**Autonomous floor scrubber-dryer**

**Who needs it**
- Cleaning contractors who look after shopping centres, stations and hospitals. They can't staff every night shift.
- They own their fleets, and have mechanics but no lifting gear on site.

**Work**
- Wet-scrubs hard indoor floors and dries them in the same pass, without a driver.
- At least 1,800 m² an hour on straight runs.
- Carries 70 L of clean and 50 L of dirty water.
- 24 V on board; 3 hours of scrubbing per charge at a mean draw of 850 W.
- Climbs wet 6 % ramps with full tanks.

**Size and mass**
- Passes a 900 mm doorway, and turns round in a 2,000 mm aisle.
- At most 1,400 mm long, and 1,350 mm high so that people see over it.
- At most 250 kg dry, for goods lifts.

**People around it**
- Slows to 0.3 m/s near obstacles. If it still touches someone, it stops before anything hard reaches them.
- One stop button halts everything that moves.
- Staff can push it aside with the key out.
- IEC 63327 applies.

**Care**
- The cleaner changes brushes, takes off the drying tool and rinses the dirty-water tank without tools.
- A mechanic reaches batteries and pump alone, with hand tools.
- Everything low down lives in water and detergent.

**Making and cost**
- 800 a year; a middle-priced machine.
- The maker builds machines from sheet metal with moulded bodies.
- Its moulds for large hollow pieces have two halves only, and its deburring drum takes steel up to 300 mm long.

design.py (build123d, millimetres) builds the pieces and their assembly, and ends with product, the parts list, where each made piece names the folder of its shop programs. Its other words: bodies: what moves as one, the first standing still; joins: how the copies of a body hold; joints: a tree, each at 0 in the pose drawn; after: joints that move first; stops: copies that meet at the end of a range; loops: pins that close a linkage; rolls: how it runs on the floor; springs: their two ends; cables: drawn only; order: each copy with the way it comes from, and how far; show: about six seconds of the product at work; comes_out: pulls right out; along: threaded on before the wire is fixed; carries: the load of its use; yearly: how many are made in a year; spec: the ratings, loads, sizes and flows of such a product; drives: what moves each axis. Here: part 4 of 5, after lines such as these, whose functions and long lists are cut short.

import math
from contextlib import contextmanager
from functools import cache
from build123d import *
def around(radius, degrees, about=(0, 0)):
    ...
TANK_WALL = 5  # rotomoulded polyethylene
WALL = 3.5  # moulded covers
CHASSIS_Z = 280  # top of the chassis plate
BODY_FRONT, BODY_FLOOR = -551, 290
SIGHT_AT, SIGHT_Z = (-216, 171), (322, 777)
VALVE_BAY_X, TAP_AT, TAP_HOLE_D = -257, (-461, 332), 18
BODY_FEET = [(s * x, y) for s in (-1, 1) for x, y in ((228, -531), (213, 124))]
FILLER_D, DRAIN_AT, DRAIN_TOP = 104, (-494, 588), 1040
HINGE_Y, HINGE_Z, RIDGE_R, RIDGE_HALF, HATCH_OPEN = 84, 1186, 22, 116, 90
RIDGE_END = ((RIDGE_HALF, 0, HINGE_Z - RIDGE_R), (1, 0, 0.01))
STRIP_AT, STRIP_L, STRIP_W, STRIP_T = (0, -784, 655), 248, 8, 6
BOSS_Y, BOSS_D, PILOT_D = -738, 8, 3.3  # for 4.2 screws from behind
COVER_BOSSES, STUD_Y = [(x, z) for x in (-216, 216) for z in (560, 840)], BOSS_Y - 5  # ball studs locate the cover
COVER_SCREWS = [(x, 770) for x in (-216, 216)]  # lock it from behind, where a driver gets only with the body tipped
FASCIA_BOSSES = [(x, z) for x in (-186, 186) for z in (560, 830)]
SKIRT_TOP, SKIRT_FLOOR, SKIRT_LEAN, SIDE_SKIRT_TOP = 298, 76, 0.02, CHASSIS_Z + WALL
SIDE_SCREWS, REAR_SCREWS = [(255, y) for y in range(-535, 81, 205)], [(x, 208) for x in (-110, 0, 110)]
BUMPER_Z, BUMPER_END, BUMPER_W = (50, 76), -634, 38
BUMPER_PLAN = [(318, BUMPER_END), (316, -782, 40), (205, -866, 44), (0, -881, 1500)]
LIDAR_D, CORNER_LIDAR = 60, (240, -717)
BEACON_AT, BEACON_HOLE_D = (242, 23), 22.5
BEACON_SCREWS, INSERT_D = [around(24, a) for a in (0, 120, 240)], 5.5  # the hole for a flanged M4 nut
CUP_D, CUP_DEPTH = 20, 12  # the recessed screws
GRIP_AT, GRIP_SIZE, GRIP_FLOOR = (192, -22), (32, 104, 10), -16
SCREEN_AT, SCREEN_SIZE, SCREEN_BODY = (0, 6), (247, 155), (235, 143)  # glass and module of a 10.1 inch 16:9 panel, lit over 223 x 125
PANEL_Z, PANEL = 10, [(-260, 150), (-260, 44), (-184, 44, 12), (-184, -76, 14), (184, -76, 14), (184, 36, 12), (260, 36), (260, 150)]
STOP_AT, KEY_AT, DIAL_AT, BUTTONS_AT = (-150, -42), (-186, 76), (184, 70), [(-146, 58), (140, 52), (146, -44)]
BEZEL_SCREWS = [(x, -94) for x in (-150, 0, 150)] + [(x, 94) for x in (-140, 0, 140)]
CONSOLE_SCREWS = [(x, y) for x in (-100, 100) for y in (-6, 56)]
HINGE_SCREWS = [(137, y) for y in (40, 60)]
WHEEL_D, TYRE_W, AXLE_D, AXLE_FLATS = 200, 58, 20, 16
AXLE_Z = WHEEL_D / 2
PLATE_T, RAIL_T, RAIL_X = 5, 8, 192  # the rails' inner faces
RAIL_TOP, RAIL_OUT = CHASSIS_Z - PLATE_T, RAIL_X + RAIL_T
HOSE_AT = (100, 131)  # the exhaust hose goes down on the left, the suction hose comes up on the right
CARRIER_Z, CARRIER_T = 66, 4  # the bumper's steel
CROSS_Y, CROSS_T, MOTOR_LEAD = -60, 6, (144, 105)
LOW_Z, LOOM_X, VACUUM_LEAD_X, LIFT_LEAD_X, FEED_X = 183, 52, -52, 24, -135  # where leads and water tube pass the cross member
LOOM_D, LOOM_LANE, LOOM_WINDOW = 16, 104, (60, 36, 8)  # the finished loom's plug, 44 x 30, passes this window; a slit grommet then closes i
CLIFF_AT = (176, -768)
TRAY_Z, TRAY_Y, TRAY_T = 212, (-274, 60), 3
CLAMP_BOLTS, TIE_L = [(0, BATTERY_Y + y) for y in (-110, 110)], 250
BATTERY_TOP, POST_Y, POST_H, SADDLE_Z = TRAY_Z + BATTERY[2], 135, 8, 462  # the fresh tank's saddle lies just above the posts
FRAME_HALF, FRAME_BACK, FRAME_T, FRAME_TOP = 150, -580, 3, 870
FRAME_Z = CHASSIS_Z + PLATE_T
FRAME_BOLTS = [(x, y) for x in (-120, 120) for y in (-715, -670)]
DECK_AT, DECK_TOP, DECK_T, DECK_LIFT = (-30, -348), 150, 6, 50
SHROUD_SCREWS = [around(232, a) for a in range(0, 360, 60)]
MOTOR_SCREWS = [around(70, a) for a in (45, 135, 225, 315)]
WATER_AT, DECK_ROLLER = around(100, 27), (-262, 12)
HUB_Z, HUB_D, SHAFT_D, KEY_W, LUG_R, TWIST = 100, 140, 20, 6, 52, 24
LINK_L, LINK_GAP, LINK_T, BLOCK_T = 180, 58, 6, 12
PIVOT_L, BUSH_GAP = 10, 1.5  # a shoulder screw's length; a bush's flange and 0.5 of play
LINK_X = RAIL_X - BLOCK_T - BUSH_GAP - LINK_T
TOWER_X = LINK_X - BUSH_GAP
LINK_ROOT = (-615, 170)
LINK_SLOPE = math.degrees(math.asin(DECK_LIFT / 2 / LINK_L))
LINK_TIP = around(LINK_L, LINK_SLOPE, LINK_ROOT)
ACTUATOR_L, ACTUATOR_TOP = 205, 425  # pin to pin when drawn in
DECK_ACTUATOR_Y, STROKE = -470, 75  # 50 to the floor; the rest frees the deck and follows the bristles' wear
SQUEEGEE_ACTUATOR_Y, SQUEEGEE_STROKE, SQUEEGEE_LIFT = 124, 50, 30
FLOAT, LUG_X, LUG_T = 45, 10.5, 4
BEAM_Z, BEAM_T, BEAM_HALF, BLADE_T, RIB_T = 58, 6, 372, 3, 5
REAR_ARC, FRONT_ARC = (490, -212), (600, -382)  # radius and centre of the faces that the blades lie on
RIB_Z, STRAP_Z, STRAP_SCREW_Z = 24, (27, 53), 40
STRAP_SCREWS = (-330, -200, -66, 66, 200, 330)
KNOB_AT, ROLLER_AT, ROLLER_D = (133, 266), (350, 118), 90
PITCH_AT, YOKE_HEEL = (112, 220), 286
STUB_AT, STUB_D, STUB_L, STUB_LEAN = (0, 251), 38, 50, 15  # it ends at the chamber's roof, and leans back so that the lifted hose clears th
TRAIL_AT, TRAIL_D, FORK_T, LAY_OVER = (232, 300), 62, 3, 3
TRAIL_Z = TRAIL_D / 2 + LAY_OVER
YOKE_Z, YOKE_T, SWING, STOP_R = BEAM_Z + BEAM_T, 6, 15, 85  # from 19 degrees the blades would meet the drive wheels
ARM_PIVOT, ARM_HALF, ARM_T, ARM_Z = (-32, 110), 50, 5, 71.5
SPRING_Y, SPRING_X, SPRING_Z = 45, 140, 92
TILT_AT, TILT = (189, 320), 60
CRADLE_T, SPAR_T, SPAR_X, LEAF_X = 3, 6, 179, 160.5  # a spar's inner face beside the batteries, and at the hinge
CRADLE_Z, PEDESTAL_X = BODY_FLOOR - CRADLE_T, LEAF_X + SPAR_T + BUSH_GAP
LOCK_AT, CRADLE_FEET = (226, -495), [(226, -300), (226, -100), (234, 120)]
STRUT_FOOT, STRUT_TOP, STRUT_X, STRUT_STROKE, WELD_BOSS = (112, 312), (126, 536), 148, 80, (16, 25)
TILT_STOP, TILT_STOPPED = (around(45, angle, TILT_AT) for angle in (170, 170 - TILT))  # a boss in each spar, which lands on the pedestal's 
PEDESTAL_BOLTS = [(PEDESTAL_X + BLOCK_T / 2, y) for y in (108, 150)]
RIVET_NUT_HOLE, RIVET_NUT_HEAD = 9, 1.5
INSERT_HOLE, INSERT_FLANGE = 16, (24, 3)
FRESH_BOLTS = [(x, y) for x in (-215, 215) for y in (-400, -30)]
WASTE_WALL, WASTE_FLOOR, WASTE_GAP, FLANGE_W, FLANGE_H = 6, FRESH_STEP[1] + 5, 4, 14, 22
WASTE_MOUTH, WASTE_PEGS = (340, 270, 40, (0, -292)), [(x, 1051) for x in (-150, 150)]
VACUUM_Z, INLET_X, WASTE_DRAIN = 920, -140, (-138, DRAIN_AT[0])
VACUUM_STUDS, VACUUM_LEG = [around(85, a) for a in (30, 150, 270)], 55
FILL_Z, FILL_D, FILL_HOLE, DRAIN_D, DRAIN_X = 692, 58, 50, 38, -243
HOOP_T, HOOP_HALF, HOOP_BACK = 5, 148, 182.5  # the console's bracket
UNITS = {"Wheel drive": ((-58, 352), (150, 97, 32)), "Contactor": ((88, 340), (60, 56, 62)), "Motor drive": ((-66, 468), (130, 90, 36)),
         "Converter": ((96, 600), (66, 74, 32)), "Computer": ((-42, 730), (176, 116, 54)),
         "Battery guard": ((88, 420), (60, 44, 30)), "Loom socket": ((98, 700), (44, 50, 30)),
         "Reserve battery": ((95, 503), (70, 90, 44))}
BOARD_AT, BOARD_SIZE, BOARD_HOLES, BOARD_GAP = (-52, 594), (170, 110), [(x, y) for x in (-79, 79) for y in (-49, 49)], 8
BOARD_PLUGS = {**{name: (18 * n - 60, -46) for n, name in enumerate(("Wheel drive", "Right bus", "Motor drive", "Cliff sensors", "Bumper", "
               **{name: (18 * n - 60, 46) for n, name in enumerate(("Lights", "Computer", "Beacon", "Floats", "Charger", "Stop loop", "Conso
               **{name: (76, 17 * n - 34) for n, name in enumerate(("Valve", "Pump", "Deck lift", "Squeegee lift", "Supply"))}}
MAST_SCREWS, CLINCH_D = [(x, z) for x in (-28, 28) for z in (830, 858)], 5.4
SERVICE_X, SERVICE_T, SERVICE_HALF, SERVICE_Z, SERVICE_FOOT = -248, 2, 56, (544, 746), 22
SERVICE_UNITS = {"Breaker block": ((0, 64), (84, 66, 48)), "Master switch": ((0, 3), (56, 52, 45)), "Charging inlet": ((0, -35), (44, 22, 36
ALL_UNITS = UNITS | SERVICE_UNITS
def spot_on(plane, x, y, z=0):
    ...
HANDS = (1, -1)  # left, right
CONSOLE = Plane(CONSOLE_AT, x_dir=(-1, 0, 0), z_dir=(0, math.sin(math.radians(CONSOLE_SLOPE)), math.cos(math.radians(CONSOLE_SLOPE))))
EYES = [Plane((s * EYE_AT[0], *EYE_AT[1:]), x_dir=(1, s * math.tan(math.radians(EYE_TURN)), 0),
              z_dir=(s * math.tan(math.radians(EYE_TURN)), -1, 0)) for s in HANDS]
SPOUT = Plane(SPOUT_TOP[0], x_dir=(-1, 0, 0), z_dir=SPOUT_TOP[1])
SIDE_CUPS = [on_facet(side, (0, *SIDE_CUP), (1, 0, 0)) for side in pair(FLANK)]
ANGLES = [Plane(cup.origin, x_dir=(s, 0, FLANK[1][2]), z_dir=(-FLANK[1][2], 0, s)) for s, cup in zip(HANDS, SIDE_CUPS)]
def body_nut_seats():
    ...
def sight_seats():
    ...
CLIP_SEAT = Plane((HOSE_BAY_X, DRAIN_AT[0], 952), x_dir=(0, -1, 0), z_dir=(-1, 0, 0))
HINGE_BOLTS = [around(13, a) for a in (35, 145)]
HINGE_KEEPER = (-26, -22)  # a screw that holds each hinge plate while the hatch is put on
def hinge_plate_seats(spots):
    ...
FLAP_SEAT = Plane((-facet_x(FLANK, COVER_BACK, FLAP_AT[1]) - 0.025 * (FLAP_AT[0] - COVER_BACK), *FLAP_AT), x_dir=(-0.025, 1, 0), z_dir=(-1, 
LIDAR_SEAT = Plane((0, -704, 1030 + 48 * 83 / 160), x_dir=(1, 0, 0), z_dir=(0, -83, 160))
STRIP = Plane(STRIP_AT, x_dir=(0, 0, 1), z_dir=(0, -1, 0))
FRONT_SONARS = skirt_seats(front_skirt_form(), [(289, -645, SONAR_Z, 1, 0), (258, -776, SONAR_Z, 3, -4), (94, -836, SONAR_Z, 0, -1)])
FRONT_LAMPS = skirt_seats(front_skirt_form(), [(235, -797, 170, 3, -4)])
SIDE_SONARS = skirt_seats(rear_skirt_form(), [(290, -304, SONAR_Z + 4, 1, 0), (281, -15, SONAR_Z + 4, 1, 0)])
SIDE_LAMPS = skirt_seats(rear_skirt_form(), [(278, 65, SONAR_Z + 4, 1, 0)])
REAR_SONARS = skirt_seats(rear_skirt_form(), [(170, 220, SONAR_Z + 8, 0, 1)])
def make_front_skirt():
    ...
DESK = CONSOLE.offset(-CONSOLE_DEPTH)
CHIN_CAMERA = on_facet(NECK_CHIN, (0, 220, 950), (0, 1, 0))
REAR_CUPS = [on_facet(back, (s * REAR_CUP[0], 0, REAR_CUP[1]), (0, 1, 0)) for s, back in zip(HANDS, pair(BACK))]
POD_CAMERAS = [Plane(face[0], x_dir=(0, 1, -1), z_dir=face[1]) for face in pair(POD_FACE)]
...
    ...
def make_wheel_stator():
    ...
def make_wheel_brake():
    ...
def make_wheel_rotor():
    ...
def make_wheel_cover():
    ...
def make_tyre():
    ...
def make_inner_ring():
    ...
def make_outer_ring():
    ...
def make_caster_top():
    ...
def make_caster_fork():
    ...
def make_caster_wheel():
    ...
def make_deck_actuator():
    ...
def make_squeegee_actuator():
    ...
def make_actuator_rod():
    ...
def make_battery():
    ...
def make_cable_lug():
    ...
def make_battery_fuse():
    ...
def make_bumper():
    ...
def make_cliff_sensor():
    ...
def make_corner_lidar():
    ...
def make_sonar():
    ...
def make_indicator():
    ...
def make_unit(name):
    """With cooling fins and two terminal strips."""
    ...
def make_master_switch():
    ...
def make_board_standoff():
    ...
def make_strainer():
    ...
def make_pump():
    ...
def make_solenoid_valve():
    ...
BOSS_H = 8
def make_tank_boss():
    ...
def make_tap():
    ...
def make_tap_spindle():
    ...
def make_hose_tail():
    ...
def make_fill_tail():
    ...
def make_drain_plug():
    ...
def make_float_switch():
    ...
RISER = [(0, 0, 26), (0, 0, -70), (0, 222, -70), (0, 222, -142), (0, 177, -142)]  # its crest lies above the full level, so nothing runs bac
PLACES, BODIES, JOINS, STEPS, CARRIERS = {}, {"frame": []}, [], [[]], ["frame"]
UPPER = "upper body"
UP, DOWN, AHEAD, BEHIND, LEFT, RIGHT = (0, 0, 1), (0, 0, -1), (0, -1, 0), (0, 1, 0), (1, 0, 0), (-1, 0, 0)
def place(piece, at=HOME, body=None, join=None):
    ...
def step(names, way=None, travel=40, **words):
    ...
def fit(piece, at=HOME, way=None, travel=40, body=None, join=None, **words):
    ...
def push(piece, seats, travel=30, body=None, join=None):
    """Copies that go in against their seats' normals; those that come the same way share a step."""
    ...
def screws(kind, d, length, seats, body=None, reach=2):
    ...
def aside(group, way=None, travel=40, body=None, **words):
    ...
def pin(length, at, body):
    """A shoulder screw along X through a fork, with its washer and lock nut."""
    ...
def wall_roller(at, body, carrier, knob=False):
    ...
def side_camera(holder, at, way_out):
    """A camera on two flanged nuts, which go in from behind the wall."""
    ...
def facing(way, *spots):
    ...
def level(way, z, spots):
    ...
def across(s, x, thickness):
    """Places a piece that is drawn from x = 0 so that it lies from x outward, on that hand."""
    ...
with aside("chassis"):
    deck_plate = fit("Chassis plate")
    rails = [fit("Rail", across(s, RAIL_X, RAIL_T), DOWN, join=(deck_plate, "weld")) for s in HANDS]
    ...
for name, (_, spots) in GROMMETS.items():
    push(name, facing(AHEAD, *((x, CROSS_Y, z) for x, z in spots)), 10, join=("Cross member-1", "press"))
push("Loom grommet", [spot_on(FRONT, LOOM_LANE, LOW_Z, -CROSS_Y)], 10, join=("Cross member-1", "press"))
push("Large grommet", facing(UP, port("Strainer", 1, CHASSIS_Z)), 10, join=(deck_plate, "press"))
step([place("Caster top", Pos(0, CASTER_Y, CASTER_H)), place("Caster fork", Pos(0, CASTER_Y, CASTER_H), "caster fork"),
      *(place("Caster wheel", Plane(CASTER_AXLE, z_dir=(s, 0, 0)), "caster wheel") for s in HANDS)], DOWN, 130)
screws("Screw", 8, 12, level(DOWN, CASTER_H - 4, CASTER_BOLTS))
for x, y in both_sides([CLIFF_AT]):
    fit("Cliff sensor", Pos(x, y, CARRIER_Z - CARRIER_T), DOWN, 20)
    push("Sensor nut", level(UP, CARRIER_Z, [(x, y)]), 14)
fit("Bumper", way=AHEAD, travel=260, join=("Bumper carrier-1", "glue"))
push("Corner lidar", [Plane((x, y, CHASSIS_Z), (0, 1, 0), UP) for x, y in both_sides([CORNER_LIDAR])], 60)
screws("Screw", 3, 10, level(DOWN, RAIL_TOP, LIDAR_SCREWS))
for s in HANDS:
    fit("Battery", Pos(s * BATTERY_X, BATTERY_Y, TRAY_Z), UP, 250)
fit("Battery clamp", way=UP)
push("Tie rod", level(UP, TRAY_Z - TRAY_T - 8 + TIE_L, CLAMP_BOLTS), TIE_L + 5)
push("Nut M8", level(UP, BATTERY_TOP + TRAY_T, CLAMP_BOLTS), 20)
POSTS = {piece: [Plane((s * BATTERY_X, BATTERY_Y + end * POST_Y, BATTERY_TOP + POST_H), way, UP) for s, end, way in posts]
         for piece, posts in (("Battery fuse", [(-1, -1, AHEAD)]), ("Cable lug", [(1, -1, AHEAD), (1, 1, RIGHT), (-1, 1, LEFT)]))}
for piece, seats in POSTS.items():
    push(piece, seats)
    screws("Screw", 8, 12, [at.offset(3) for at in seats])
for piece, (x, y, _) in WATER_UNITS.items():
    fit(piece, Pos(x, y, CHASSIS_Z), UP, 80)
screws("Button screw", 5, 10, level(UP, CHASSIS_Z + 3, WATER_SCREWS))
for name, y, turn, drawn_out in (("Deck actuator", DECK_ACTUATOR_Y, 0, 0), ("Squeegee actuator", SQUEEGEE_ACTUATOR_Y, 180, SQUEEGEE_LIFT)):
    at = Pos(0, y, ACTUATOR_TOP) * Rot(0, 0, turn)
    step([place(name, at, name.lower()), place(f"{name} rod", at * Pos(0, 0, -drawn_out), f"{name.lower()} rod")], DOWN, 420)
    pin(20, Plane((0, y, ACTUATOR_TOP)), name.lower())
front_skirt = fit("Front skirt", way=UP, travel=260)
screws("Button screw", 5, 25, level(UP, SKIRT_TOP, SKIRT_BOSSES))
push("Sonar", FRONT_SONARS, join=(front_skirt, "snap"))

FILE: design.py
push("Indicator", FRONT_LAMPS, join=(front_skirt, "snap"))

# Front frame with the electrics and cameras; the master switch stays off until the end
with aside("front frame", UP, 60):
    foot = fit("Frame foot")
    frame = fit("Front frame", way=UP, join=(foot, "weld"))
    push("Clinch nut", [at.offset(-FRAME_T).reverse() for at in FRAME_NUTS], 10, join=(frame, "press"))
    push("Cover grommet", facing(AHEAD, *((x, BOSS_Y, z) for x, z in COVER_BOSSES)), 10, join=(frame, "snap"))
    for name in UNITS:
        push(name, [unit_seat(name)], 200)
        screws("Button screw", 4, 8, [at.offset(2.5) for at in unit_screws(name)])
    with aside("service panel", RIGHT):
        panel = fit("Service panel")
        push("Clinch nut", [at.offset(-SERVICE_T).reverse() for at in SERVICE_NUTS], 10, join=(panel, "press"))
        for name in SERVICE_UNITS:
            push(name, [unit_seat(name)], 130)
        screws("Button screw", 4, 8, [at.offset(2.5) for at in SERVICE_NUTS])
    screws("Button screw", 4, 8, [at.offset(SERVICE_T) for at in SERVICE_SCREWS])
    board_at = spot_on(WEB, *BOARD_AT)
    push("Board standoff", [spot_on(board_at, *p) for p in BOARD_HOLES], 12)
    push("Control board", [board_at.offset(BOARD_GAP)], 200)
    screws("Screw", 3, 6, [spot_on(board_at, *p, BOARD_GAP + 1.6) for p in BOARD_HOLES])
    with aside("camera mast", AHEAD, 60):
        mast = fit("Camera mast")
        for s in HANDS:
            fit("Mast rib", across(s, MAST_RIB_X, MAST_T), (s, 0, 0), 10, join=(mast, "weld"))
        push("Clinch nut", [spot_on(WEB, *p, MAST_T) for p in MAST_SCREWS], 10, join=(mast, "press"))
        for piece, at in zip(("Depth camera", "Mono camera", "Depth camera"), CAMERA_BACKS):
            push(piece, [at], 40)
        screws("Screw", 3, 6, [at.offset(-MAST_T).reverse() for at in camera_screws()])
    screws("Button screw", 4, 8, [spot_on(WEB, *p, -FRAME_T).reverse() for p in MAST_SCREWS])
screws("Screw", 8, 20, level(UP, FRAME_Z, FRAME_BOLTS))

# Fascia and front cover go on while their backs are still open to the driver
with aside("fascia", AHEAD, 120):
    fascia = fit("Fascia")
    for piece, leds, seats in (("Light strip", "Long LED strip", [STRIP]), ("Eye strip", "Short LED strip", EYES)):
        for at in seats:
            lens = fit(piece, at, AHEAD, 20, join=(fascia, "glue"))
            fit(leds, at.offset(-STRIP_T / 2), BEHIND, 20, join=(lens, "glue"))
    push("Top lidar", [LIDAR_SEAT], 60)
    screws("Screw", 3, 8, [spot_on(LIDAR_SEAT, s * 20, 0, -WALL).reverse() for s in HANDS])
    fit("Lidar hood", LIDAR_SEAT, LIDAR_SEAT.z_dir, 60, join=(fascia, "glue"))
screws("Tapping screw", 4.2, 19, facing(BEHIND, *((x, BOSS_Y + FRAME_T, z) for x, z in FASCIA_BOSSES)))
with aside("front cover", AHEAD, 300):
    cover = fit("Front cover")
    push("Service flap", [FLAP_SEAT], 20, join=(cover, "snap"))
    studs = push("Ball stud", facing(BEHIND, *((x, STUD_Y, z) for x, z in COVER_BOSSES)), 14)
JOINS += [[stud, f"Cover grommet-{n}", "snap"] for n, stud in enumerate(studs, 1)]
screws("Tapping screw", 4.2, 19, facing(BEHIND, *((x, BOSS_Y + FRAME_T, z) for x, z in COVER_SCREWS)))

# The upper body is built whole on the bench, with its hoses, and lowered on as one
with aside(UPPER, UP, 860, UPPER):
    cradle = fit("Cradle plate")
    spars = [fit(spar, way=UP, join=(cradle, "weld")) for spar in ("Left spar", "Right spar")]
    feet = push("Cradle foot", level(DOWN, CRADLE_Z, both_sides([LOCK_AT, *CRADLE_FEET])), 10, join=(cradle, "weld"))
    push("Weld nut", level(UP, BODY_FLOOR, both_sides([LOCK_AT])), 10, join=(cradle, "weld"))
    tilt_stops = []
    for s, spar, hand in zip(HANDS, spars, ("left", "right")):
        inward = lambda x, *spots: facing((-s, 0, 0), *((s * x, *spot) for spot in spots))
        bosses = push("Weld boss", inward(STRUT_X + PIVOT_L / 2, STRUT_TOP, TILT_STOP), join=(spar, "weld"))
        fit("Bush", *inward(LEAF_X + SPAR_T + 1, TILT_AT), (s, 0, 0), 10, join=(spar, "press"))
        with aside(f"{hand} pedestal", DOWN, 100, "frame"):
            pedestal = fit("Pedestal", across(s, PEDESTAL_X, BLOCK_T))
            push("Weld boss", inward(STRUT_X + PIVOT_L / 2, STRUT_FOOT), join=(pedestal, "weld"))
        tilt_stops.append([bosses[1], pedestal])
        push("Shoulder screw 10x10", inward(PEDESTAL_X - PIVOT_L, TILT_AT), 26, "frame")
        strut = Plane((s * STRUT_X, *STRUT_TOP), x_dir=LEFT, z_dir=Vector(0, *STRUT_TOP) - Vector(0, *STRUT_FOOT))
        step([place("Tilt damper", strut, f"{hand} damper"), place("Tilt damper rod", strut, f"{hand} damper rod")], (-s, 0, 0))
        for spot, carrier in ((STRUT_TOP, UPPER), (STRUT_FOOT, "frame")):
            push("Shoulder screw 10x10", inward(STRUT_X - PIVOT_L / 2, spot), 26, carrier)
    with aside("fresh tank", UP, 280):
        fresh = fit("Fresh tank")
        push("Tank insert", FRESH_INSERTS, join=(fresh, "weld"))
        push("Tank boss", [OUTLET, FRESH_FLOAT, *DRAIN_PLUGS], join=(fresh, "weld"))
        push("Hose tail", [*BALANCE, GAUGE_PORT, VENT], join=(fresh, "weld"))
        fill_tail = push("Fill tail", [FILL_PORT], join=(fresh, "weld"))[0]
        step([place("Tap", OUTLET), place("Tap spindle", OUTLET, "tap")], AHEAD, 20)
        push("Float switch", [FRESH_FLOAT.offset(BOSS_H)], 70)
    push("Tank washer", level(DOWN, CRADLE_Z, FRESH_BOLTS), 10)  # the inserts' flanges lie in the cradle's holes, and these lap both
    screws("Button screw", 6, 20, level(DOWN, CRADLE_Z - TANK_WASHER[1], FRESH_BOLTS))
    with aside("main body", UP, 850):
        body = fit("Main body")
        push("Rivet nut", [*body_nut_seats(), CLIP_SEAT], join=(body, "stake"))
        neck = push("Filler neck", [SPOUT], 70, join=(body, "weld"))[0]  # spin-welded
        push("Hose clip", [CLIP_SEAT.offset(RIVET_NUT_HEAD)], 70)
        screws("Button screw", 6, 20, [CLIP_SEAT.offset(RIVET_NUT_HEAD + 3.5)])
        with aside("sight gauge", sight_seats()[0].z_dir, 80):
            glass = fit("Sight tube", Pos(*SIGHT_AT, SIGHT_Z[0]))
            for at, way in zip(sight_seats(), (DOWN, UP)):
                fit("Sight elbow", Plane(at.origin, x_dir=Vector(way).cross(-at.z_dir), z_dir=at.z_dir), way, 20, join=(glass, "press"))
        push("Sensor nut", [at.offset(-TANK_WALL).reverse() for at in sight_seats()], 26)
    push("Body sleeve", level(DOWN, BODY_FLOOR - RIVET_NUT_HEAD, BODY_FEET), 10)
    push("Washer M6", level(DOWN, CRADLE_Z, BODY_FEET), 10)
    screws("Button screw", 6, 20, level(DOWN, CRADLE_Z - WASHERS[6], BODY_FEET))
    fit("Tap knob", OUTLET, RIGHT, 50, "tap", ("Tap spindle-1", "press"))
    fill_hose = fit("Fill hose", join=(neck, "press"), in_place="threaded")
    JOINS.append([fill_hose, fill_tail, "press"])
    for at in (SPOUT.offset(-46), FILL_PORT.offset(12)):  # through the back and top openings, before the waste tank is in
        fit("Fill hose clamp", at, join=(fill_hose, "clamp"), in_place="opened")
    push("Filler cap", [SPOUT], 40, join=(neck, "press"))
    with aside("waste tank", UP, 420):
        waste = fit("Waste tank", join=(body, "rests"))
        push("Tank insert", WASTE_INSERTS, join=(waste, "weld"))
        collars = push("Pipe collar", [INLET, VACUUM], join=(waste, "weld"))
        tail = push("Drain tail", [DRAIN_PORT], join=(waste, "weld"))[0]
        push("Hatch gasket", [WASTE_RIM], 20, join=(waste, "press"))
    pegs = [spot_on(WASTE_BACK, *p, INSERT_FLANGE[1]) for p in WASTE_PEGS]
    push("Tank sleeve", pegs)
    push("Washer M6", [at.offset(SLEEVES["Tank sleeve"][2]) for at in pegs], 10)
    screws("Screw", 6, 40, [at.offset(SLEEVES["Tank sleeve"][2] + WASHERS[6]) for at in pegs])
    through_mouth = lambda at, ahead: [[0, -ahead, 0], [-0.6 * at.origin.X, 0, 0], [0, 0, 280]]
    step([place("Level switch", WASTE_FLOAT), place("Sealing ring", WASTE_FLOAT)], path=through_mouth(WASTE_FLOAT, 60))
    fit("Sensor nut", WASTE_FLOAT, path=[[0, 12, 0], [0, 0, -50], [0, 380, 0]])
    for at, cage, collar in zip((INLET, VACUUM), ("Debris basket", "Float cage"), collars):
        with aside(cage.lower(), path=through_mouth(at, 80)):
            pipe = fit("Riser pipe", at, join=(collar, "weld"))
            fit(cage, Pos(spot_on(at, *RISER[-1]).origin), DOWN, 20, join=(pipe, "press"))
    drain = fit("Drain hose", join=(tail, "press"), in_place="threaded")
    JOINS.append([drain, "Hose clip-1", "clamp"])
    fit("Drain hose clamp", Pos(*WASTE_DRAIN, WASTE_FLOOR - 15.5) * Rot(0, 0, -90), join=(drain, "clamp"), in_place="opened")  # its ear faces the pincers' hole
    fit("Drain cap", Pos(DRAIN_X, DRAIN_AT[0], DRAIN_TOP), UP, 100, join=(drain, "press"))
    with aside("vacuum motor", path=[[0, 50, 0], [0, 270, 130]]):
        vacuum = fit("Vacuum motor", VACUUM)
        fit("Inlet ring", VACUUM.offset(-2), AHEAD, 20, join=(vacuum, "glue"))
    for p, reach in zip(VACUUM_STUDS, (140, 140, 2)):
        screws("Screw", 6, 70, [spot_on(VACUUM, *p, VACUUM_LEG)], reach=reach)

    # Shoulder, console and hatch
    fit("Console bracket", way=(0, 1, 0.5), travel=120)
    for at in ANGLES:
        fit("Shoulder angle", at, BEHIND)
    screws("Button screw", 6, 20, [at.offset(RIVET_NUT_HEAD + HOOP_T) for at in body_nut_seats()[len(BODY_FEET):]])
    push("Loom socket", [UPPER_SOCKET], 40)
    screws("Button screw", 4, 8, [at.offset(2.5) for at in socket_screws()])
    with aside("shoulder", BEHIND, 340):
        shoulder = fit("Shoulder housing")
        side_camera((shoulder, WALL), CHIN_CAMERA, (0, -400, 0))
        for pod, at, camera in zip(("Left pod", "Right pod"), POD_SEATS, POD_CAMERAS):
            with aside(pod.lower(), at.z_dir, 40):
                side_camera((fit(pod, at, join=(shoulder, "glue")), 3), camera, tuple(-80 * at.z_dir))
        with aside("beacon", (1, 0, 0.4), 100):
            shelf = fit("Beacon shelf", join=(shoulder, "glue"))
            for p in BEACON_SCREWS:
                fit("Insert nut", spot_on(BEACON, *p, -3).reverse(), join=(shelf, "press"), path=[[0, 0, -5], [-120, 0, 0]])
            beacon = push("Beacon base", [BEACON])[0]
            screws("Screw", 4, 20, [spot_on(BEACON, *p, 14) for p in BEACON_SCREWS])
            push("Beacon lens", [BEACON], join=(beacon, "press"))
    push("Screw cup", SIDE_CUPS + REAR_CUPS, 20)
    screws("Button screw", 5, 10, [at.offset(2 - CUP_DEPTH) for at in SIDE_CUPS + REAR_CUPS])
    for s in HANDS:
        step([place("Hinge post", Pos(s * HINGE_SCREWS[0][0], HINGE_Y, HINGE_Z)), place("Hinge spindle", Pos(s * RIDGE_HALF, HINGE_Y, HINGE_Z) * Rot(0, 0, 90 - 90 * s), "hatch")], UP, 70)
    screws("Button screw", 5, 16, [at.offset(4) for at in HINGE_SEATS])
    with aside("hatch", UP, 80):
        fit("Hatch", body="hatch")
        for s in HANDS:
            fit("Hinge plate", Pos(s * (RIDGE_HALF - WALL - PLATE_T / 2 - 0.22), HINGE_Y, HINGE_Z) * Rot(0, -s * math.degrees(RIDGE_END[1][2]), 0), body="hatch", path=[[-s, 0, 0], [0, 0, -90]])
        screws("Button screw", 4, 8, hinge_plate_seats([HINGE_KEEPER]), "hatch")
    screws("Button screw", 5, 16, [at.offset(4) for at in hinge_plate_seats(HINGE_BOLTS)], "hatch")
    for n, s in enumerate(HANDS, 1):
        fit("Hinge cover", Pos(s * HINGE_SCREWS[0][0], HINGE_Y, HINGE_Z) * Rot(0, 0, 90 - 90 * s), UP, 50, join=(f"Hinge post-{n}", "snap"))
    with aside("console back", CONSOLE.z_dir):
        fit("Console back", CONSOLE)
        grips = [spot_on(CONSOLE, s * GRIP_AT[0], GRIP_AT[1], GRIP_FLOOR) for s in HANDS]
        push("Grip switch", [at.reverse() for at in grips], 45)
        push("Sensor nut", [at.offset(3) for at in grips], 14)
    push("Console plate", [DESK.offset(3)], 60)
    screws("Button screw", 5, 16, [spot_on(DESK, *p, 3 + TRAY_T) for p in CONSOLE_SCREWS])
    with aside("bezel", CONSOLE.z_dir, 70):
        bezel = fit("Console bezel", CONSOLE)
        push("Touch screen", [spot_on(CONSOLE, *SCREEN_AT, PANEL_Z)], 40, join=(bezel, "glue"))
        for piece, spots in (("Stop button", [STOP_AT]), ("Key switch", [KEY_AT]), ("Speed dial", [DIAL_AT]), ("Push button", BUTTONS_AT)):
            push(piece, [spot_on(CONSOLE, *p, PANEL_Z) for p in spots], 50)
            push("Panel nut", [spot_on(CONSOLE, *p, PANEL_Z - 2.5).reverse() for p in spots], 45)
    screws("Tapping screw", 4.2, 19, [spot_on(CONSOLE, *p, 2.5) for p in BEZEL_SCREWS])
screws("Screw", 6, 16, level(DOWN, RAIL_TOP, both_sides(PEDESTAL_BOLTS)))
for spot, hand in zip(both_sides([LOCK_AT]), ("left", "right")):
    screws("Screw", 8, 25, level(DOWN, RAIL_TOP, [spot]), f"{hand} lock")
push("Drain plug", [at.offset(BOSS_H) for at in DRAIN_PLUGS], 40, UPPER)

# Brush deck on its four links
DECK_PLACE = Pos(*DECK_AT, 0)
with aside("deck", DOWN, 420):
    base = fit("Deck plate", DECK_PLACE, body="deck")
    for s in HANDS:
        fit("Deck tower", across(s, TOWER_X - BLOCK_T, BLOCK_T), UP, body="deck", join=(base, "weld"))
        fit("Deck lug", across(s, LUG_X, LUG_T) * Pos(0, DECK_ACTUATOR_Y, ACTUATOR_TOP - ACTUATOR_L), UP, body="deck", join=(base, "weld"))
    with aside("shroud", DOWN):
        shroud = fit("Shroud", DECK_PLACE, body="deck")
        fit("Splash ring", DECK_PLACE, UP, 100, "deck", (shroud, "rests"))  # the floor lifts it by up to 20
    screws("Tapping screw", 4.2, 19, [spot_on(DECK, *p, DECK_TOP) for p in SHROUD_SCREWS], "deck")
    step([place("Brush motor", Pos(*DECK_AT, DECK_TOP), "deck"), place("Brush shaft", Pos(*DECK_AT, DECK_TOP), "brush")], UP, 70)
    screws("Screw", 8, 25, [spot_on(DECK, *p, DECK_TOP + 10) for p in MOTOR_SCREWS], "deck")
    push("Nut M8", [spot_on(DECK, *p, DECK_TOP - DECK_T).reverse() for p in MOTOR_SCREWS], 14, "deck")
    push("Water nozzle", [spot_on(DECK, *WATER_AT, DECK_TOP)], 16, "deck")
    push("Sensor nut", [spot_on(DECK, *WATER_AT, DECK_TOP - DECK_T).reverse()], 10, "deck")
    fit("Brush hub", Pos(*DECK_AT, HUB_Z), DOWN, 60, "brush")
    push("Washer M8", level(DOWN, HUB_Z, [DECK_AT]), 10, "brush")
    screws("Screw", 8, 20, level(DOWN, HUB_Z - 2, [DECK_AT]), "brush")
    push("Shoulder screw 10x10", [spot_on(DECK, *p, HUB_Z - PIVOT_L).reverse() for p in LUGS], 26, "brush")
    wall_roller(spot_on(DECK, *DECK_ROLLER, DECK_TOP), "deck roller", "deck", knob=True)
    link_at = lambda s, rise: across(s, LINK_X, LINK_T) * Pos(0, LINK_ROOT[0], LINK_ROOT[1] + rise) * Rot(LINK_SLOPE, 0, 0)

    def bushed(link, s, rise, body):
        for x, (y, z), way in ((LINK_X + LINK_T + 1, LINK_ROOT, -s), (LINK_X - 1, LINK_TIP, s)):
            fit("Bush", Plane((s * x, y, z + rise), z_dir=(way, 0, 0)), (-way, 0, 0), 10, body, (link, "press"))

    with aside("upper links", UP, 60):
        cross_tube = fit("Link tube", Plane((0, *around(50, LINK_SLOPE, (LINK_ROOT[0], LINK_ROOT[1] + LINK_GAP))), z_dir=LEFT), body="upper links")
        tied = [fit("Tied link", link_at(s, LINK_GAP), (s, 0, 0), body="upper links", join=(cross_tube, "weld")) for s in HANDS]
        for s, link in zip(HANDS, tied):
            bushed(link, s, LINK_GAP, "upper links")
    for s, body in zip(HANDS, ("left link", "right link")):
        with aside(body, (s, 0, 0), 30):
            bushed(fit("Deck link", link_at(s, 0), body=body), s, 0, body)
        push("Shoulder screw 10x10", facing((s, 0, 0), *((s * (TOWER_X + PIVOT_L), LINK_TIP[0], LINK_TIP[1] + rise) for rise in (0, LINK_GAP))), 26, "deck")
for s in HANDS:
    push("Shoulder screw 10x10", facing((-s, 0, 0), *((s * (RAIL_X - BLOCK_T - PIVOT_L), LINK_ROOT[0], LINK_ROOT[1] + rise) for rise in (0, LINK_GAP))), 26)
pin(30, Plane((0, DECK_ACTUATOR_Y, ACTUATOR_TOP - ACTUATOR_L)), "deck pin")  # driven through the rails, between the links

# Side and rear skirts, then the drive wheels, which would stand in the driver's way
for skirt, way, sonars, lamps, spots in (("Left skirt", LEFT, SIDE_SONARS[:2], SIDE_LAMPS[:1], SIDE_SCREWS),
                                         ("Right skirt", RIGHT, SIDE_SONARS[2:], SIDE_LAMPS[1:], both_sides(SIDE_SCREWS)[4:]), ("Rear skirt", BEHIND, REAR_SONARS, [], REAR_SCREWS)):
    with aside(skirt.lower(), way, 140):
        name = fit(skirt)
        push("Insert nut", level(UP, SIDE_SKIRT_TOP, spots), 10, join=(name, "press"))
        push("Sonar", sonars, join=(name, "snap"))
        push("Indicator", lamps, join=(name, "snap"))
    screws("Screw", 4, 10, level(DOWN, RAIL_TOP, spots), reach=70)
WHEELS = [Plane((s * RAIL_OUT, 0, AXLE_Z), x_dir=(0, 1, 0), z_dir=(s, 0, 0)) for s in HANDS]
for at, wheel in zip(WHEELS, ("left wheel", "right wheel")):
    fixed = [place(piece, at) for piece in ("Wheel axle", "Wheel stator", "Wheel brake")] + [place("Bearing inner ring", at.offset(z)) for z in BEARINGS_Z]
    turning = [place(piece, at, wheel) for piece in ("Wheel rotor", "Wheel cover", "Tyre")] + [place("Bearing outer ring", at.offset(z), wheel) for z in BEARINGS_Z]
    step(fixed + turning, at.z_dir, 110)
    push("Axle nut", [at.offset(-RAIL_T).reverse()], 26)

# Squeegee arm and yoke
for s, hanger in zip(HANDS, hangers):
    fit("Bush", Plane((s * (ARM_HALF + BUSH_GAP - 1), *ARM_PIVOT), z_dir=(s, 0, 0)), (-s, 0, 0), 10, join=(hanger, "press"))
with aside("squeegee arm", DOWN, 80):
    arm = fit("Squeegee arm", body="squeegee arm")
    SWING_PINS = [(0, 0), (0, STOP_R)]
    for s in HANDS:
        fit("Arm lug", across(s, LUG_X, LUG_T) * Pos(0, SQUEEGEE_ACTUATOR_Y, ACTUATOR_TOP - ACTUATOR_L - SQUEEGEE_LIFT), UP, body="squeegee arm", join=(arm, "weld"))
        push("Weld nut", facing((-s, 0, 0), (s * (ARM_HALF - ARM_T), *ARM_PIVOT)), 10, "squeegee arm", (arm, "weld"))
    push("Weld nut", level(UP, ARM_Z + ARM_T, SWING_PINS), 10, "squeegee arm", (arm, "weld"))
    with aside("yoke", DOWN):
        yoke = fit("Squeegee yoke", body="squeegee")
        fit("Bush", Plane((0, 0, YOKE_Z + YOKE_T + 1), z_dir=DOWN), UP, 10, "squeegee", (yoke, "press"))
        spring_posts = both_sides([(SPRING_X, SPRING_Y)])
        push("Nut M5", level(UP, YOKE_Z + YOKE_T, spring_posts), 10, "squeegee")
        screws("Screw", 5, 40, level(UP, YOKE_Z + 40, spring_posts), "squeegee")
        push("Nut M6", level(UP, YOKE_Z + YOKE_T, both_sides([PITCH_AT])), 10, "squeegee")
        screws("Screw", 6, 20, level(UP, YOKE_Z + 20, both_sides([PITCH_AT])), "squeegee")
    push("Slide washer", level(DOWN, ARM_Z - PIVOT_L + 2, SWING_PINS), 10, "squeegee arm")
    swing_pins = push("Shoulder screw 10x10", level(DOWN, ARM_Z - PIVOT_L, SWING_PINS), 26, "squeegee arm")
    for s in HANDS:
        fit("Centring spring", Plane((s * ARM_HALF, SPRING_Y, SPRING_Z), z_dir=(s, 0, 0)), UP, body="squeegee arm")
for s in HANDS:
    push("Shoulder screw 10x10", facing((s, 0, 0), (s * (ARM_HALF + PIVOT_L), *ARM_PIVOT)), 26, "squeegee arm")
pin(30, Plane((0, SQUEEGEE_ACTUATOR_Y, ACTUATOR_TOP - ACTUATOR_L - SQUEEGEE_LIFT)), "squeegee pin")

# Brush and squeegee go on by hand
fit("Brush", Pos(*DECK_AT, HUB_Z), DOWN, 70, "brush", turn={"at": [*DECK_AT, HUB_Z], "axis": [0, 0, 1], "angle": TWIST})
with aside("squeegee beam", DOWN, 70):
    beam = fit("Squeegee beam", body="squeegee")  # TIG
    for rib in ("Rear rib", "Front rib"):
        fit(rib, way=DOWN, body="squeegee", join=(beam, "weld"))
    fit("Hose stub", STUB, STUB.z_dir, 60, "squeegee", (beam, "weld"))
    push("Knob stud", level(UP, BEAM_Z + 25, both_sides([KNOB_AT])), 10, "squeegee", (beam, "weld"))
    for s in HANDS:
        fit("Wheel fork", Pos(s * TRAIL_AT[0], 0, 0), DOWN, body="squeegee", join=(beam, "weld"))
    for side, arc, hand in (("Rear", REAR_ARC, 1), ("Front", FRONT_ARC, -1)):
        fit(f"{side} blade", way=DOWN, travel=65, body="squeegee")
        fit(f"{side} strap", way=DOWN, travel=65, body="squeegee")
        seats = [arc_seat(arc, x, hand * (BLADE_T + 2), STRAP_SCREW_Z) for x in STRAP_SCREWS]
        screws("Button screw", 5, 10, [at if hand > 0 else at.reverse() for at in seats], "squeegee")
    for s, hand in zip(HANDS, ("left", "right")):
        axle = Plane((s * TRAIL_AT[0], TRAIL_AT[1], TRAIL_Z), z_dir=(s, 0, 0))
        with aside(f"{hand} trail wheel", DOWN, 70):
            fit("Trail wheel", axle, body=f"{hand} trail wheel")
            push("Axle sleeve", [axle.offset(-SLEEVES["Axle sleeve"][2] / 2)], 30, "squeegee")
        cheeks = [at.offset(SLEEVES["Axle sleeve"][2] / 2 + FORK_T) for at in (axle, axle.reverse())]
        push("Washer M6", cheeks, 10, "squeegee")
        screws("Button screw", 6, 45, [cheeks[0].offset(WASHERS[6])], "squeegee")
        push("Nut M6", [cheeks[1].offset(WASHERS[6])], 14, "squeegee")
        wall_roller(Plane((s * ROLLER_AT[0], ROLLER_AT[1], YOKE_Z)), f"{hand} roller", "squeegee")
push("Star knob", level(UP, YOKE_Z + YOKE_T, both_sides([KNOB_AT])), 20, "squeegee")

# 24 V, 150 A   two 12.8 V LiFePO4 batteries in series -> fuse on the plus post -> master switch -> breaker block (25 mm2), whose negative bus takes all returns
#   each battery's own BMS opens on a cell's over- or undervoltage, on overcurrent and heat, and bars charging in frost
# 24 V, 50 A    breaker -> charging inlet (two cores of 10 mm2); the charger's plug opens its pilot contact, and with it the stop loop
#   the charger stands outside the robot and is set for LiFePO4: 20 A up to 28.4 V, with no float or equalising charge
# 24 V, 125 A   breaker -> contactor (25 mm2) -> wheel drive and motor drive (16 mm2 each); 63 A on a ramp, 126 A with every motor at its peak
#   wheel drive, 2 x 30 A: phases, encoder and spring brake of each hub motor in one cable through its hollow axle
#   motor drive, 2 x 60 A: brush motor (23 A rated) and vacuum motor (15 A)
# 24 V, 20 A    breaker -> battery guard -> control board and converter. The key switches the guard, so key out, all is off; so is it after 10 s under 24.0 V, before a BMS opens
#   stop loop: one contact of the stop button and the inlet's pilot lie in series with the contactor's coil, the other contact takes the wheel drive's torque away.
#     Open, it cuts all five drives, pump and valve, and the brakes close
#   24 V, 8 A through the contactor's second pole: the board's two H-bridges (3 A) for the lift actuators, and its switches for pump and valve
#   bumper: wired to the wheel drive's forward limit and to the board. Pressed, it brakes the wheels and bars forward travel; the robot can still back off
#   12 V, 2 A from the board: lights, beacon, cliff sensors, and two CAN buses along the skirts for sonars and indicators; 5 V: floats, buttons, triggers, dial
#   12 V, 15 A from the converter: computer, which feeds three lidars, six cameras (USB) and the touch screen, and talks to the board by CAN
# 24 V, 5 A     breaker -> reserve battery -> key switch -> the guard's key input; and -> release button on the console -> both brake coils, through the wheel drive's diodes.
#   While that button is held the robot can be pushed, with the key out, the stop pressed or the guard tripped.
#   The reserve battery backs up that button alone, so it also works with the master switch off or the batteries flat
# Only the loom, the vacuum motor's lead and three hoses reach the upper body; they cross to it beside its hinge, where 40 of slack lets it tip.
CABLES = []
RED, LEAD, SIGNAL, WATER = "#b3201c rubber", "black rubber", "#6b6d70 rubber", "#7fa8c4 rubber"


def rounded(body, corners, radius):
    """The points, with their directions, of straight runs that are joined by bends."""
    spots = [Vector(c) for c in corners]
    ways = [(b - a).normalized() for a, b in zip(spots, spots[1:])]
    points = [(spots[0], ways[0])]
    for spot, a, b in zip(spots[1:], ways, ways[1:]):
        back = radius * math.tan(math.radians(a.get_angle(b)) / 2)
        points += [(spot - a * back, a), (spot + b * back, b)]
    points.append((spots[-1], ways[-1]))
    kept = [p for n, p in enumerate(points) if n == 0 or (p[0] - points[n - 1][0]).length > 0.5]
    return [[body, [round(v, 2) for v in spot], [round(v, 4) for v in way]] for spot, way in kept]


def cable(d, finish, *corners, on="frame", then=(), radius=None):
    """Clipped to a body along its corners; then: each further body and its corners, beyond a free span."""
    runs = [(on, corners), *then]
    CABLES.append({"d": d, "finish": finish, "through": [point for body, spots in runs for point in rounded(body, spots, radius or 3.1 * d)]})


def terminal(name, u, edge):
    _, h, depth = ALL_UNITS[name][1]
    return tuple(unit_seat(name).from_local_coords((u, edge * (h / 2 - 5), depth - 10)))


def from_service(start, y, x):
    """Inward from the service panel through the frame's side, and across in front of the electrics."""
    return [start, (-125, *start[1:]), (x, y, start[2])]


def feed(start, y, end):
    return [*from_service(start, y, end[0]), (end[0], y, end[2]), end]


def link(start, end):
    """A loop between two units of the service panel."""
    return [start, (-172, *start[1:]), (-172, *end[1:]), end]

def plug(name, u=0):
    return tuple(spot_on(board_at, *BOARD_PLUGS[name], BOARD_GAP + 1.6).origin + Vector(u, 0, 0))


def lead(start, y, *across):
    """Forward from a terminal, and across in front of the electrics to each (x, z)."""
    return [start, (start[0], y, start[2]), *((x, y, z) for x, z in across)]


def hop(start, y, end):
    return [*lead(start, y, end[::2]), end]


def under(start, y, x, lane):
    """Down through the chassis' window at x, and back under its plate in that lane."""
    return [*lead(start, y, (x, 350), (x, UNDER_Z)), (x, -600, UNDER_Z), (lane, -520, UNDER_Z)]


def to_rear(lane, x, y, z):
    """On under the batteries, through the cross member at x, and up at y."""
    return [(lane, -400, UNDER_Z), (lane, -310, LOW_Z), (lane, -230, LOW_Z), (x, -130, LOW_Z), (x, y, LOW_Z), (x, y, z)]


def from_socket(n, reach):
    """Forward out of the upper body's loom socket."""
    return local(UPPER_SOCKET, *((8 * (n // 2) - 16, 20 - 40 * (n % 2), z) for z in (20, reach)))


def local(plane, *spots):
    return [tuple(plane.from_local_coords(spot)) for spot in spots]


TOP, BOTTOM, POST_Z, UNDER_Z = 1, -1, BATTERY_TOP + POST_H + 2, 258
FUSE_END, MINUS_END, *LINK_ENDS = (tuple(spot_on(at, reach, 0, 2).origin) for piece, reach in (("Battery fuse", 46), ("Cable lug", 28)) for at in POSTS[piece])
# Power
cable(11, LEAD, *LINK_ENDS)
for finish, start, y, x, lane, end in ((RED, terminal("Master switch", -14, BOTTOM), -704, -72, -80, FUSE_END), (LEAD, terminal("Breaker block", -32, BOTTOM), -690, 34, 60, MINUS_END)):
    cable(11, finish, *from_service(start, y, x), (x, y, UNDER_Z), (x, -600, UNDER_Z), (lane, -520, UNDER_Z), (lane, -412, UNDER_Z), (lane, -412, POST_Z), (end[0], -310, POST_Z), end)
cable(11, RED, *link(terminal("Master switch", 16, TOP), terminal("Breaker block", 16, TOP)))
cable(7, RED, *link(terminal("Charging inlet", 4, TOP), terminal("Breaker block", 4, BOTTOM)))
cable(7, LEAD, *link(terminal("Charging inlet", 16, BOTTOM), terminal("Breaker block", 32, BOTTOM)))
cable(4, SIGNAL, *feed(terminal("Charging inlet", -14, TOP), -668, plug("Charger")))
cable(11, RED, *feed(terminal("Breaker block", -33, TOP), -722, terminal("Contactor", 18, TOP)))
cable(9, RED, *hop(terminal("Contactor", -18, BOTTOM), -668, terminal("Wheel drive", 62, TOP)))
cable(9, RED, *hop(terminal("Contactor", -18, TOP), -668, terminal("Motor drive", 54, TOP)))
cable(9, LEAD, *feed(terminal("Breaker block", -20, BOTTOM), -678, terminal("Wheel drive", 48, TOP)))
cable(9, LEAD, *feed(terminal("Breaker block", -9, BOTTOM), -660, terminal("Motor drive", 40, TOP)))
cable(6, LEAD, *feed(terminal("Breaker block", -21, TOP), -656, terminal("Battery guard", 18, BOTTOM)))
cable(6, LEAD, *hop(terminal("Battery guard", 22, TOP), -664, terminal("Converter", 12, BOTTOM)))
cable(5, LEAD, *hop(terminal("Battery guard", -22, TOP), -652, plug("Supply")))
cable(5, LEAD, *hop(terminal("Converter", 0, TOP), -664, terminal("Computer", 76, BOTTOM)))
for d, name, to in ((6, "Contactor", terminal("Contactor", 0, TOP)), (4, "Wheel drive", terminal("Wheel drive", -62, TOP)), (4, "Motor drive", terminal("Motor drive", -30, TOP)),
                    (4, "Computer", terminal("Computer", -52, BOTTOM))):
    cable(d, SIGNAL, *hop(plug(name), -694, to))

# Motors, actuators and valve
for s, u, drop, lane in zip(HANDS, (58, -30), ([(92, 315), (92, UNDER_Z)], [(-88, UNDER_Z)]), (144, -104)):
    x = s * MOTOR_LEAD[0]
    cable(8, LEAD, *lead(terminal("Wheel drive", u, BOTTOM), -660, *drop), (drop[-1][0], -600, UNDER_Z), (lane, -520, UNDER_Z), (lane, -305, UNDER_Z),
          (lane, -305, 197), (lane, -250, 197), (x, -160, 197), (x, -92, 197), (x, -92, MOTOR_LEAD[1]), (x, -42, MOTOR_LEAD[1]), (x, 0, AXLE_Z), (s * (RAIL_OUT + 30), 0, AXLE_Z))
cable(9, LEAD, *under(terminal("Motor drive", 50, BOTTOM), -694, 20, 42), (42, -415, UNDER_Z), (42, -415, 300),
      then=[("deck", [(DECK_AT[0] + 68, DECK_AT[1], 400), (DECK_AT[0] + 54, DECK_AT[1], 400)])])
GEARBOX_Z = ACTUATOR_TOP - 32
cable(5, LEAD, *under(plug("Deck lift"), -700, -4, -46), (-46, -420, UNDER_Z), (-46, -420, 330), then=[("deck actuator", [(-30, -455, GEARBOX_Z), (-19, -455, GEARBOX_Z)])])
cable(5, LEAD, *under(plug("Squeegee lift"), -688, 56, 88), *to_rear(88, LIFT_LEAD_X, 66, 250), (44, 76, 300), (44, 76, 340),
      then=[("squeegee actuator", [(30, 104, GEARBOX_Z), (19, 104, GEARBOX_Z)])])
cable(4, LEAD, *under(plug("Pump"), -706, 44, 72), (72, -425, UNDER_Z), (72, -425, 330), (95, -440, 400), (120, -440, 400))
cable(4, LEAD, *under(plug("Valve"), -706, 50, 78), (78, -335, UNDER_Z), (78, -335, 365), (122, -335, 365))
cable(8, LEAD, *under(terminal("Motor drive", 20, TOP), -676, 82, 122), *to_rear(122, VACUUM_LEAD_X, 150, 250),
      then=[(UPPER, [(VACUUM_LEAD_X, 160, 430), (VACUUM_LEAD_X, 140, 790), (-85, -50, 790), (-85, -50, VACUUM_Z), (-45, -50, VACUUM_Z)])])

# The loom, and its leads in the electrics' bay: screen and cameras; key; brake release; stop button, console, beacon and floats; the key's feed
cable(LOOM_D, SIGNAL, *under(terminal("Loom socket", 0, BOTTOM), -708, 68, LOOM_LANE), (LOOM_LANE, -400, UNDER_Z), (LOOM_LANE, -310, LOW_Z), (LOOM_LANE, -20, LOW_Z),
      (LOOM_X, 80, LOW_Z), (LOOM_X, 150, LOW_Z), (LOOM_X, 150, 250),
      then=[(UPPER, [(LOOM_X, 160, 430), (LOOM_X, 140, 740), (48, 45, 815), (108, 30, 930), tuple(UPPER_SOCKET.offset(30).origin)])])
for n, (d, start) in enumerate(((6, terminal("Computer", 40, TOP)), (4, terminal("Battery guard", 0, TOP)), (4, terminal("Wheel drive", 30, TOP)),
                                (5, plug("Stop loop")), (5, plug("Console")), (4, plug("Beacon")), (4, plug("Floats")))):
    cable(d, SIGNAL, *hop(start, -652 - 6 * n, terminal("Loom socket", 4 * n - 10, TOP)))
cable(4, SIGNAL, *feed(terminal("Breaker block", -13, TOP), -648, terminal("Reserve battery", -19, TOP)))
cable(4, SIGNAL, *hop(terminal("Reserve battery", -11, TOP), -640, terminal("Loom socket", -14, BOTTOM)))

# Its leads in the upper body
for n, (d, (u, v), end) in enumerate(((6, (0, 6), [(0, 6, PANEL_Z - 22)]), (5, (-6, -5), [(-6, -5, -23), (STOP_AT[0] + 11, STOP_AT[1], -23)]),
                                      (5, (6, -5), [(6, -5, -23), (BUTTONS_AT[2][0] - 11, BUTTONS_AT[2][1], -23)]),
                                      (4, (-7, 3), [(-7, 3, -19), (-140, 80, -19), (KEY_AT[0] + 11, KEY_AT[1], -19)]),
                                      (4, (7, 3), [(7, 3, -28), (BUTTONS_AT[0][0] + 11, BUTTONS_AT[0][1], -24)]))):  # the last is the brake release
    cable(d, SIGNAL, *from_socket(n + 5, 70 + 6 * n), *local(CONSOLE, (u, v, -100), *end), on=UPPER)
for a, b, z, end in ((BUTTONS_AT[2], BUTTONS_AT[1], -20, 11), (BUTTONS_AT[1], DIAL_AT, -20, 11), (BUTTONS_AT[2], GRIP_AT, -6.5, 6)):
    way = (Vector(b) - Vector(a)).normalized()
    cable(4, SIGNAL, *local(CONSOLE, Vector(*a, z) + way * 11, Vector(*b, z) - way * end), on=UPPER)
cable(4, SIGNAL, *local(CONSOLE, (BUTTONS_AT[2][0] - 11, BUTTONS_AT[2][1], -27), (-120, -10, -27), (-155, -10, -6.5), (6 - GRIP_AT[0], GRIP_AT[1], -6.5)), on=UPPER)
cable(4, SIGNAL, *from_socket(0, 60), *local(CHIN_CAMERA, (0, 0, -80), (0, 0, -20)), on=UPPER)
for n, (s, at) in enumerate(zip(HANDS, POD_CAMERAS), 1):
    cable(4, SIGNAL, *from_socket(n, 110), (s * 150, 50, 962), (s * 205, 28, 961), *local(at, (0, 0, -33), (0, 0, -20)), on=UPPER)
cable(4, SIGNAL, *from_socket(3, 90), (198, 22, 1080), (198, 22, 1138.5), (223, BEACON_AT[1], 1157.5), (BEACON_AT[0] - 11, BEACON_AT[1], 1158), on=UPPER)
float_z = FRESH_FLOAT.origin.Z
cable(4, SIGNAL, *from_socket(4, 130), (140, -104, 960), (140, -104, WASTE_FLOAT.origin.Z), tuple(WASTE_FLOAT.offset(10).origin), on=UPPER)
cable(4, SIGNAL, *from_socket(4, 150), (160, -20, 860), (160, -20, 760), (232, -110, 760), (246, -400, 760), (254, -480, 730), (254, -480, 450),
      (213, -480, 430), (213, -480, float_z), tuple(FRESH_FLOAT.offset(BOSS_H + 8).origin), on=UPPER)

# Lights and front cameras
cable(4, SIGNAL, *lead(plug("Lights"), -745, (0, 750)), tuple(spot_on(STRIP, 95, 0, -5).origin))
for s, eye in zip(HANDS, EYES):
    cable(4, SIGNAL, *local(STRIP, (109 + 4 * s, 0, -5), (109 + 4 * s, 0, -40)), *local(eye, (-30 * s, -60, -20), (-30 * s, 0, -20), (-30 * s, 0, -5)))
for at, half, x in zip(CAMERA_BACKS, (45, 16, 45), (-58, -68, -63)):
    cable(4, SIGNAL, *lead(terminal("Computer", x + 42, TOP), -664, (x, 850)), *local(at, (x, 0, -20), (x, 0, 8), (-half, 0, 8)))
cable(5, SIGNAL, *lead(terminal("Computer", -50, TOP), -664, (-92, 960)), *local(LIDAR_SEAT, (0, 0, -36), (0, 0, 0)))

# Lidars, sonars, indicators, cliff sensors and bumper
for s, side, u in zip(HANDS, ("Left bus", "Right bus"), (60, -72)):
    x, y = CORNER_LIDAR
    cable(5, SIGNAL, *lead(terminal("Computer", u, BOTTOM), -712, (s * 45, 340)), (s * 45, -696, 300), (s * 45, -696, 232), (s * 160, y, 232), (s * x, y, 232), (s * x, y, CHASSIS_Z))
    seats = [next(at for at in found if at.origin.X * s > 0) for found in (FRONT_SONARS[2::3], FRONT_SONARS[1::3], FRONT_LAMPS, FRONT_SONARS[::3], SIDE_SONARS[::2],
                                                                          SIDE_SONARS[1::2], SIDE_LAMPS, REAR_SONARS)]
    stub = lambda at, v: local(at, (0, v, -14), (0, v, -36))
    cable(4, SIGNAL, *lead(plug(side), -670, (s * 30, 340)), (s * 30, -690, 300), (s * 30, -690, 250), *stub(seats[0], 5)[::-1])
    for a, b, via in zip(seats, seats[1:], ([(s * 170, -745, 220), (s * 215, -740, 220)], [], [], [], [], [], [(s * 232, 188, 250)])):
        cable(4, SIGNAL, *stub(a, -5), *via, *stub(b, 5)[::-1])
    x, y = CLIFF_AT
    cable(4, SIGNAL, *lead(plug("Cliff sensors", 2 * s), -700, (s * 16, 340)), (s * 16, -680, 300), (s * 16, -680, 220), (s * x, -664, 220), (s * x, -664, 105),
          (s * x, y, 105), (s * x, y, CARRIER_Z + 10))
cable(4, SIGNAL, *lead(plug("Bumper"), -688, (60, 340)), (60, -680, 300), (60, -680, 200), (160, -705, 200), (230, -705, 200), (230, -680, 71), (BUMPER_PLAN[0][0] - BUMPER_W + 1, -680, 71))

# Water: tank -> tap -> strainer -> pump -> solenoid valve -> brush. The tank and the sight tube breathe into the dry body, above the filler.
# Air: squeegee -> debris basket -> waste tank -> float valve -> vacuum motor -> under the chassis. The hoses' clips and cuffs are left out
# 12 mm tube in push-in fittings from the tap on; 10 mm hose, 15 outside, on the tank's barbs
PORT_Z = TAP_AT[1]
cable(15, WATER, *(spot for at, ends in zip(BALANCE, ((18, 97), (97, 18))) for spot in local(at, *((0, 0, z) for z in ends))), on=UPPER)
cable(15, WATER, *local(VENT, (0, 0, 18), (0, 0, 72)), on=UPPER)
cable(15, WATER, tuple(sight_seats()[0].offset(-27).origin), tuple(GAUGE_PORT.offset(18).origin), on=UPPER)
tap_end = spot_on(OUTLET, 16, 0, 40).origin
cable(12, WATER, tuple(tap_end), (FEED_X, tap_end.Y, PORT_Z), (FEED_X, tap_end.Y, 450), (FEED_X + 6, 170, 450), (FEED_X + 6, 170, 405), on=UPPER,
      then=[("frame", [(FEED_X, 150, 250), (FEED_X, 150, LOW_Z), port("Strainer", 1, LOW_Z), port("Strainer", 1, PORT_Z - 6)])])
cable(12, WATER, port("Strainer", -1, PORT_Z + 6), port("Strainer", -1, 430), (40, -412, 430), port("Pump", -1, 430), port("Pump", -1, PORT_Z + 6))
cable(12, WATER, port("Pump", 1, PORT_Z + 6), port("Pump", 1, 440), port("Solenoid valve", 1, 440), port("Solenoid valve", 1, PORT_Z + 6))
nozzle = spot_on(DECK, *WATER_AT, DECK_TOP + 4).origin
cable(12, WATER, port("Solenoid valve", -1, PORT_Z + 6), port("Solenoid valve", -1, 385), then=[("deck", [(nozzle.X, nozzle.Y, 420), tuple(nozzle)])])  # a loop that the deck's stroke bends gently
EXHAUST, HOSE = tuple(spot_on(VACUUM, -50, -92, 48).origin), "#141416 rubber"
cable(44, HOSE, EXHAUST, (*EXHAUST[:2], 776), (*HOSE_AT, 776), (*HOSE_AT, 430), on=UPPER, radius=50, then=[("frame", [(*HOSE_AT, 270), (*HOSE_AT, 235)])])
cable(44, HOSE, tuple(INLET.offset(26).origin), (INLET_X, -20, VACUUM_Z), (INLET_X, -20, 784), (-HOSE_AT[0], HOSE_AT[1], 784), (-HOSE_AT[0], HOSE_AT[1], 430), on=UPPER, radius=50,
      then=[("frame", [(-HOSE_AT[0], HOSE_AT[1], 250), (-HOSE_AT[0], HOSE_AT[1], 185)]),
            ("squeegee", [(-76, 215, 112), (-66, 366, 112), (-60, 366, 232), *local(STUB, (0, 0, 180), (0, 0, STUB_L - 28))])])  # corrugated, so it bends this tightly


def copies(name, piece):
    return [at * piece for at in PLACES[name]]


if __name__ == "__main__":
    assembly = Compound(children=[
        *copies("Chassis plate", make_chassis_plate()),  # Chassis plate
        *copies("Rail", make_rail()),  # Rail
        *copies("Link block", make_link_block()),  # Link block
        *copies("Battery tray", make_battery_tray()),  # Battery tray
        *copies("Cross member", make_cross_member()),  # Cross member
        *copies("Caster plate", make_caster_plate()),  # Caster plate
        *copies("Bumper carrier", make_bumper_carrier()),  # Bumper carrier
        *copies("Weld nut", make_nut(8, 13, 6.8)),  # Weld nut
        *copies("Arm hanger", make_arm_hanger()),  # Arm hanger
        *copies("Actuator post", make_actuator_post()),  # Actuator post
        *copies("Grommet", make_grommet("Grommet")),  # Grommet
        *copies("Large grommet", make_grommet("Large grommet")),  # Large grommet
        *copies("Loom grommet", make_loom_grommet()),  # Loom grommet
        *copies("Wheel axle", make_wheel_axle()),  # Wheel axle
        *copies("Wheel stator", make_wheel_stator()),  # Wheel stator
        *copies("Wheel brake", make_wheel_brake()),  # Wheel brake
        *copies("Bearing inner ring", make_inner_ring()),  # Bearing inner ring
        *copies("Wheel rotor", make_wheel_rotor()),  # Wheel rotor
        *copies("Wheel cover", make_wheel_cover()),  # Wheel cover
        *copies("Tyre", make_tyre()),  # Tyre
        *copies("Bearing outer ring", make_outer_ring()),  # Bearing outer ring
        *copies("Axle nut", make_nut(AXLE_D, 30, 20)),  # Axle nut
        *copies("Caster top", make_caster_top()),  # Caster top
        *copies("Caster fork", make_caster_fork()),  # Caster fork
        *copies("Caster wheel", make_caster_wheel()),  # Caster wheel
        *copies("Screw M8x12", make_screw(8, 12)),  # Screw M8x12
        *copies("Cliff sensor", make_cliff_sensor()),  # Cliff sensor
        *copies("Sensor nut", make_nut(12, 17, 4)),  # Sensor nut
        *copies("Bumper", make_bumper()),  # Bumper
        *copies("Corner lidar", make_corner_lidar()),  # Corner lidar
        *copies("Screw M3x10", make_screw(3, 10)),  # Screw M3x10
        *copies("Battery", make_battery()),  # Battery
        *copies("Battery clamp", make_battery_clamp()),  # Battery clamp
        *copies("Tie rod", make_stud(TIE_L)),  # Tie rod
        *copies("Nut M8", make_lock_nut(8)),  # Nut M8
        *copies("Battery fuse", make_battery_fuse()),  # Battery fuse
        *copies("Cable lug", make_cable_lug()),  # Cable lug
        *copies("Master switch", make_master_switch()),  # Master switch
        *copies("Strainer", make_strainer()),  # Strainer
        *copies("Pump", make_pump()),  # Pump
        *copies("Solenoid valve", make_solenoid_valve()),  # Solenoid valve
        *copies("Cradle plate", make_cradle_plate()),  # Cradle plate
        *copies("Left spar", make_left_spar()),  # Left spar
        *copies("Right spar", make_right_spar()),  # Right spar
        *copies("Pedestal", make_pedestal()),  # Pedestal
        *copies("Weld boss", make_weld_boss()),  # Weld boss
        *copies("Tilt damper", make_tilt_damper()),  # Tilt damper
        *copies("Tilt damper rod", make_tilt_damper_rod()),  # Tilt damper rod
        *copies("Cradle foot", make_sleeve("Cradle foot")),  # Cradle foot
        *copies("Fresh tank", make_fresh_tank()),  # Fresh tank
        *copies("Tank insert", make_tank_insert()),  # Tank insert
        *copies("Tank washer", make_tank_washer()),  # Tank washer
        *copies("Fill tail", make_fill_tail()),  # Fill tail
        *copies("Drain plug", make_drain_plug()),  # Drain plug
        *copies("Tank boss", make_tank_boss()),  # Tank boss
        *copies("Hose tail", make_hose_tail()),  # Hose tail
        *copies("Tap", make_tap()),  # Tap
        *copies("Tap spindle", make_tap_spindle()),  # Tap spindle
        *copies("Float switch", make_float_switch()),  # Float switch
        *copies("Tank sleeve", make_sleeve("Tank sleeve")),  # Tank sleeve
        *copies("Washer M6", make_washer(6)),  # Washer M6
        *copies("Screw M6x16", make_screw(6, 16)),  # Screw M6x16
        *copies("Deck actuator", make_deck_actuator()),  # Deck actuator
        *copies("Deck actuator rod", make_actuator_rod()),  # Deck actuator rod
        *copies("Shoulder screw 8x20", make_shoulder_screw(8, 20)),  # Shoulder screw 8x20
        *copies("Nut M6", make_lock_nut(6)),  # Nut M6
        *copies("Squeegee actuator", make_squeegee_actuator()),  # Squeegee actuator
        *copies("Squeegee actuator rod", make_actuator_rod()),  # Squeegee actuator rod
        *copies("Front skirt", make_front_skirt()),  # Front skirt
        *copies("Button screw M5x25", make_button_screw(5, 25)),  # Button screw M5x25
        *copies("Sonar", make_sonar()),  # Sonar
        *copies("Indicator", make_indicator()),  # Indicator
        *copies("Frame foot", make_frame_foot()),  # Frame foot
        *copies("Front frame", make_front_frame()),  # Front frame
        *copies("Clinch nut", make_clinch_nut()),  # Clinch nut
        *copies("Cover grommet", make_cover_grommet()),  # Cover grommet
        *copies("Wheel drive", make_unit("Wheel drive")),  # Wheel drive
        *copies("Button screw M4x8", make_button_screw(4, 8)),  # Button screw M4x8
        *copies("Contactor", make_unit("Contactor")),  # Contactor
        *copies("Motor drive", make_unit("Motor drive")),  # Motor drive
        *copies("Breaker block", make_unit("Breaker block")),  # Breaker block
        *copies("Converter", make_unit("Converter")),  # Converter
        *copies("Computer", make_unit("Computer")),  # Computer
        *copies("Battery guard", make_unit("Battery guard")),  # Battery guard
        *copies("Reserve battery", make_unit("Reserve battery")),  # Reserve battery
        *copies("Loom socket", make_unit("Loom socket")),  # Loom socket
        *copies("Board standoff", make_board_standoff()),  # Board standoff
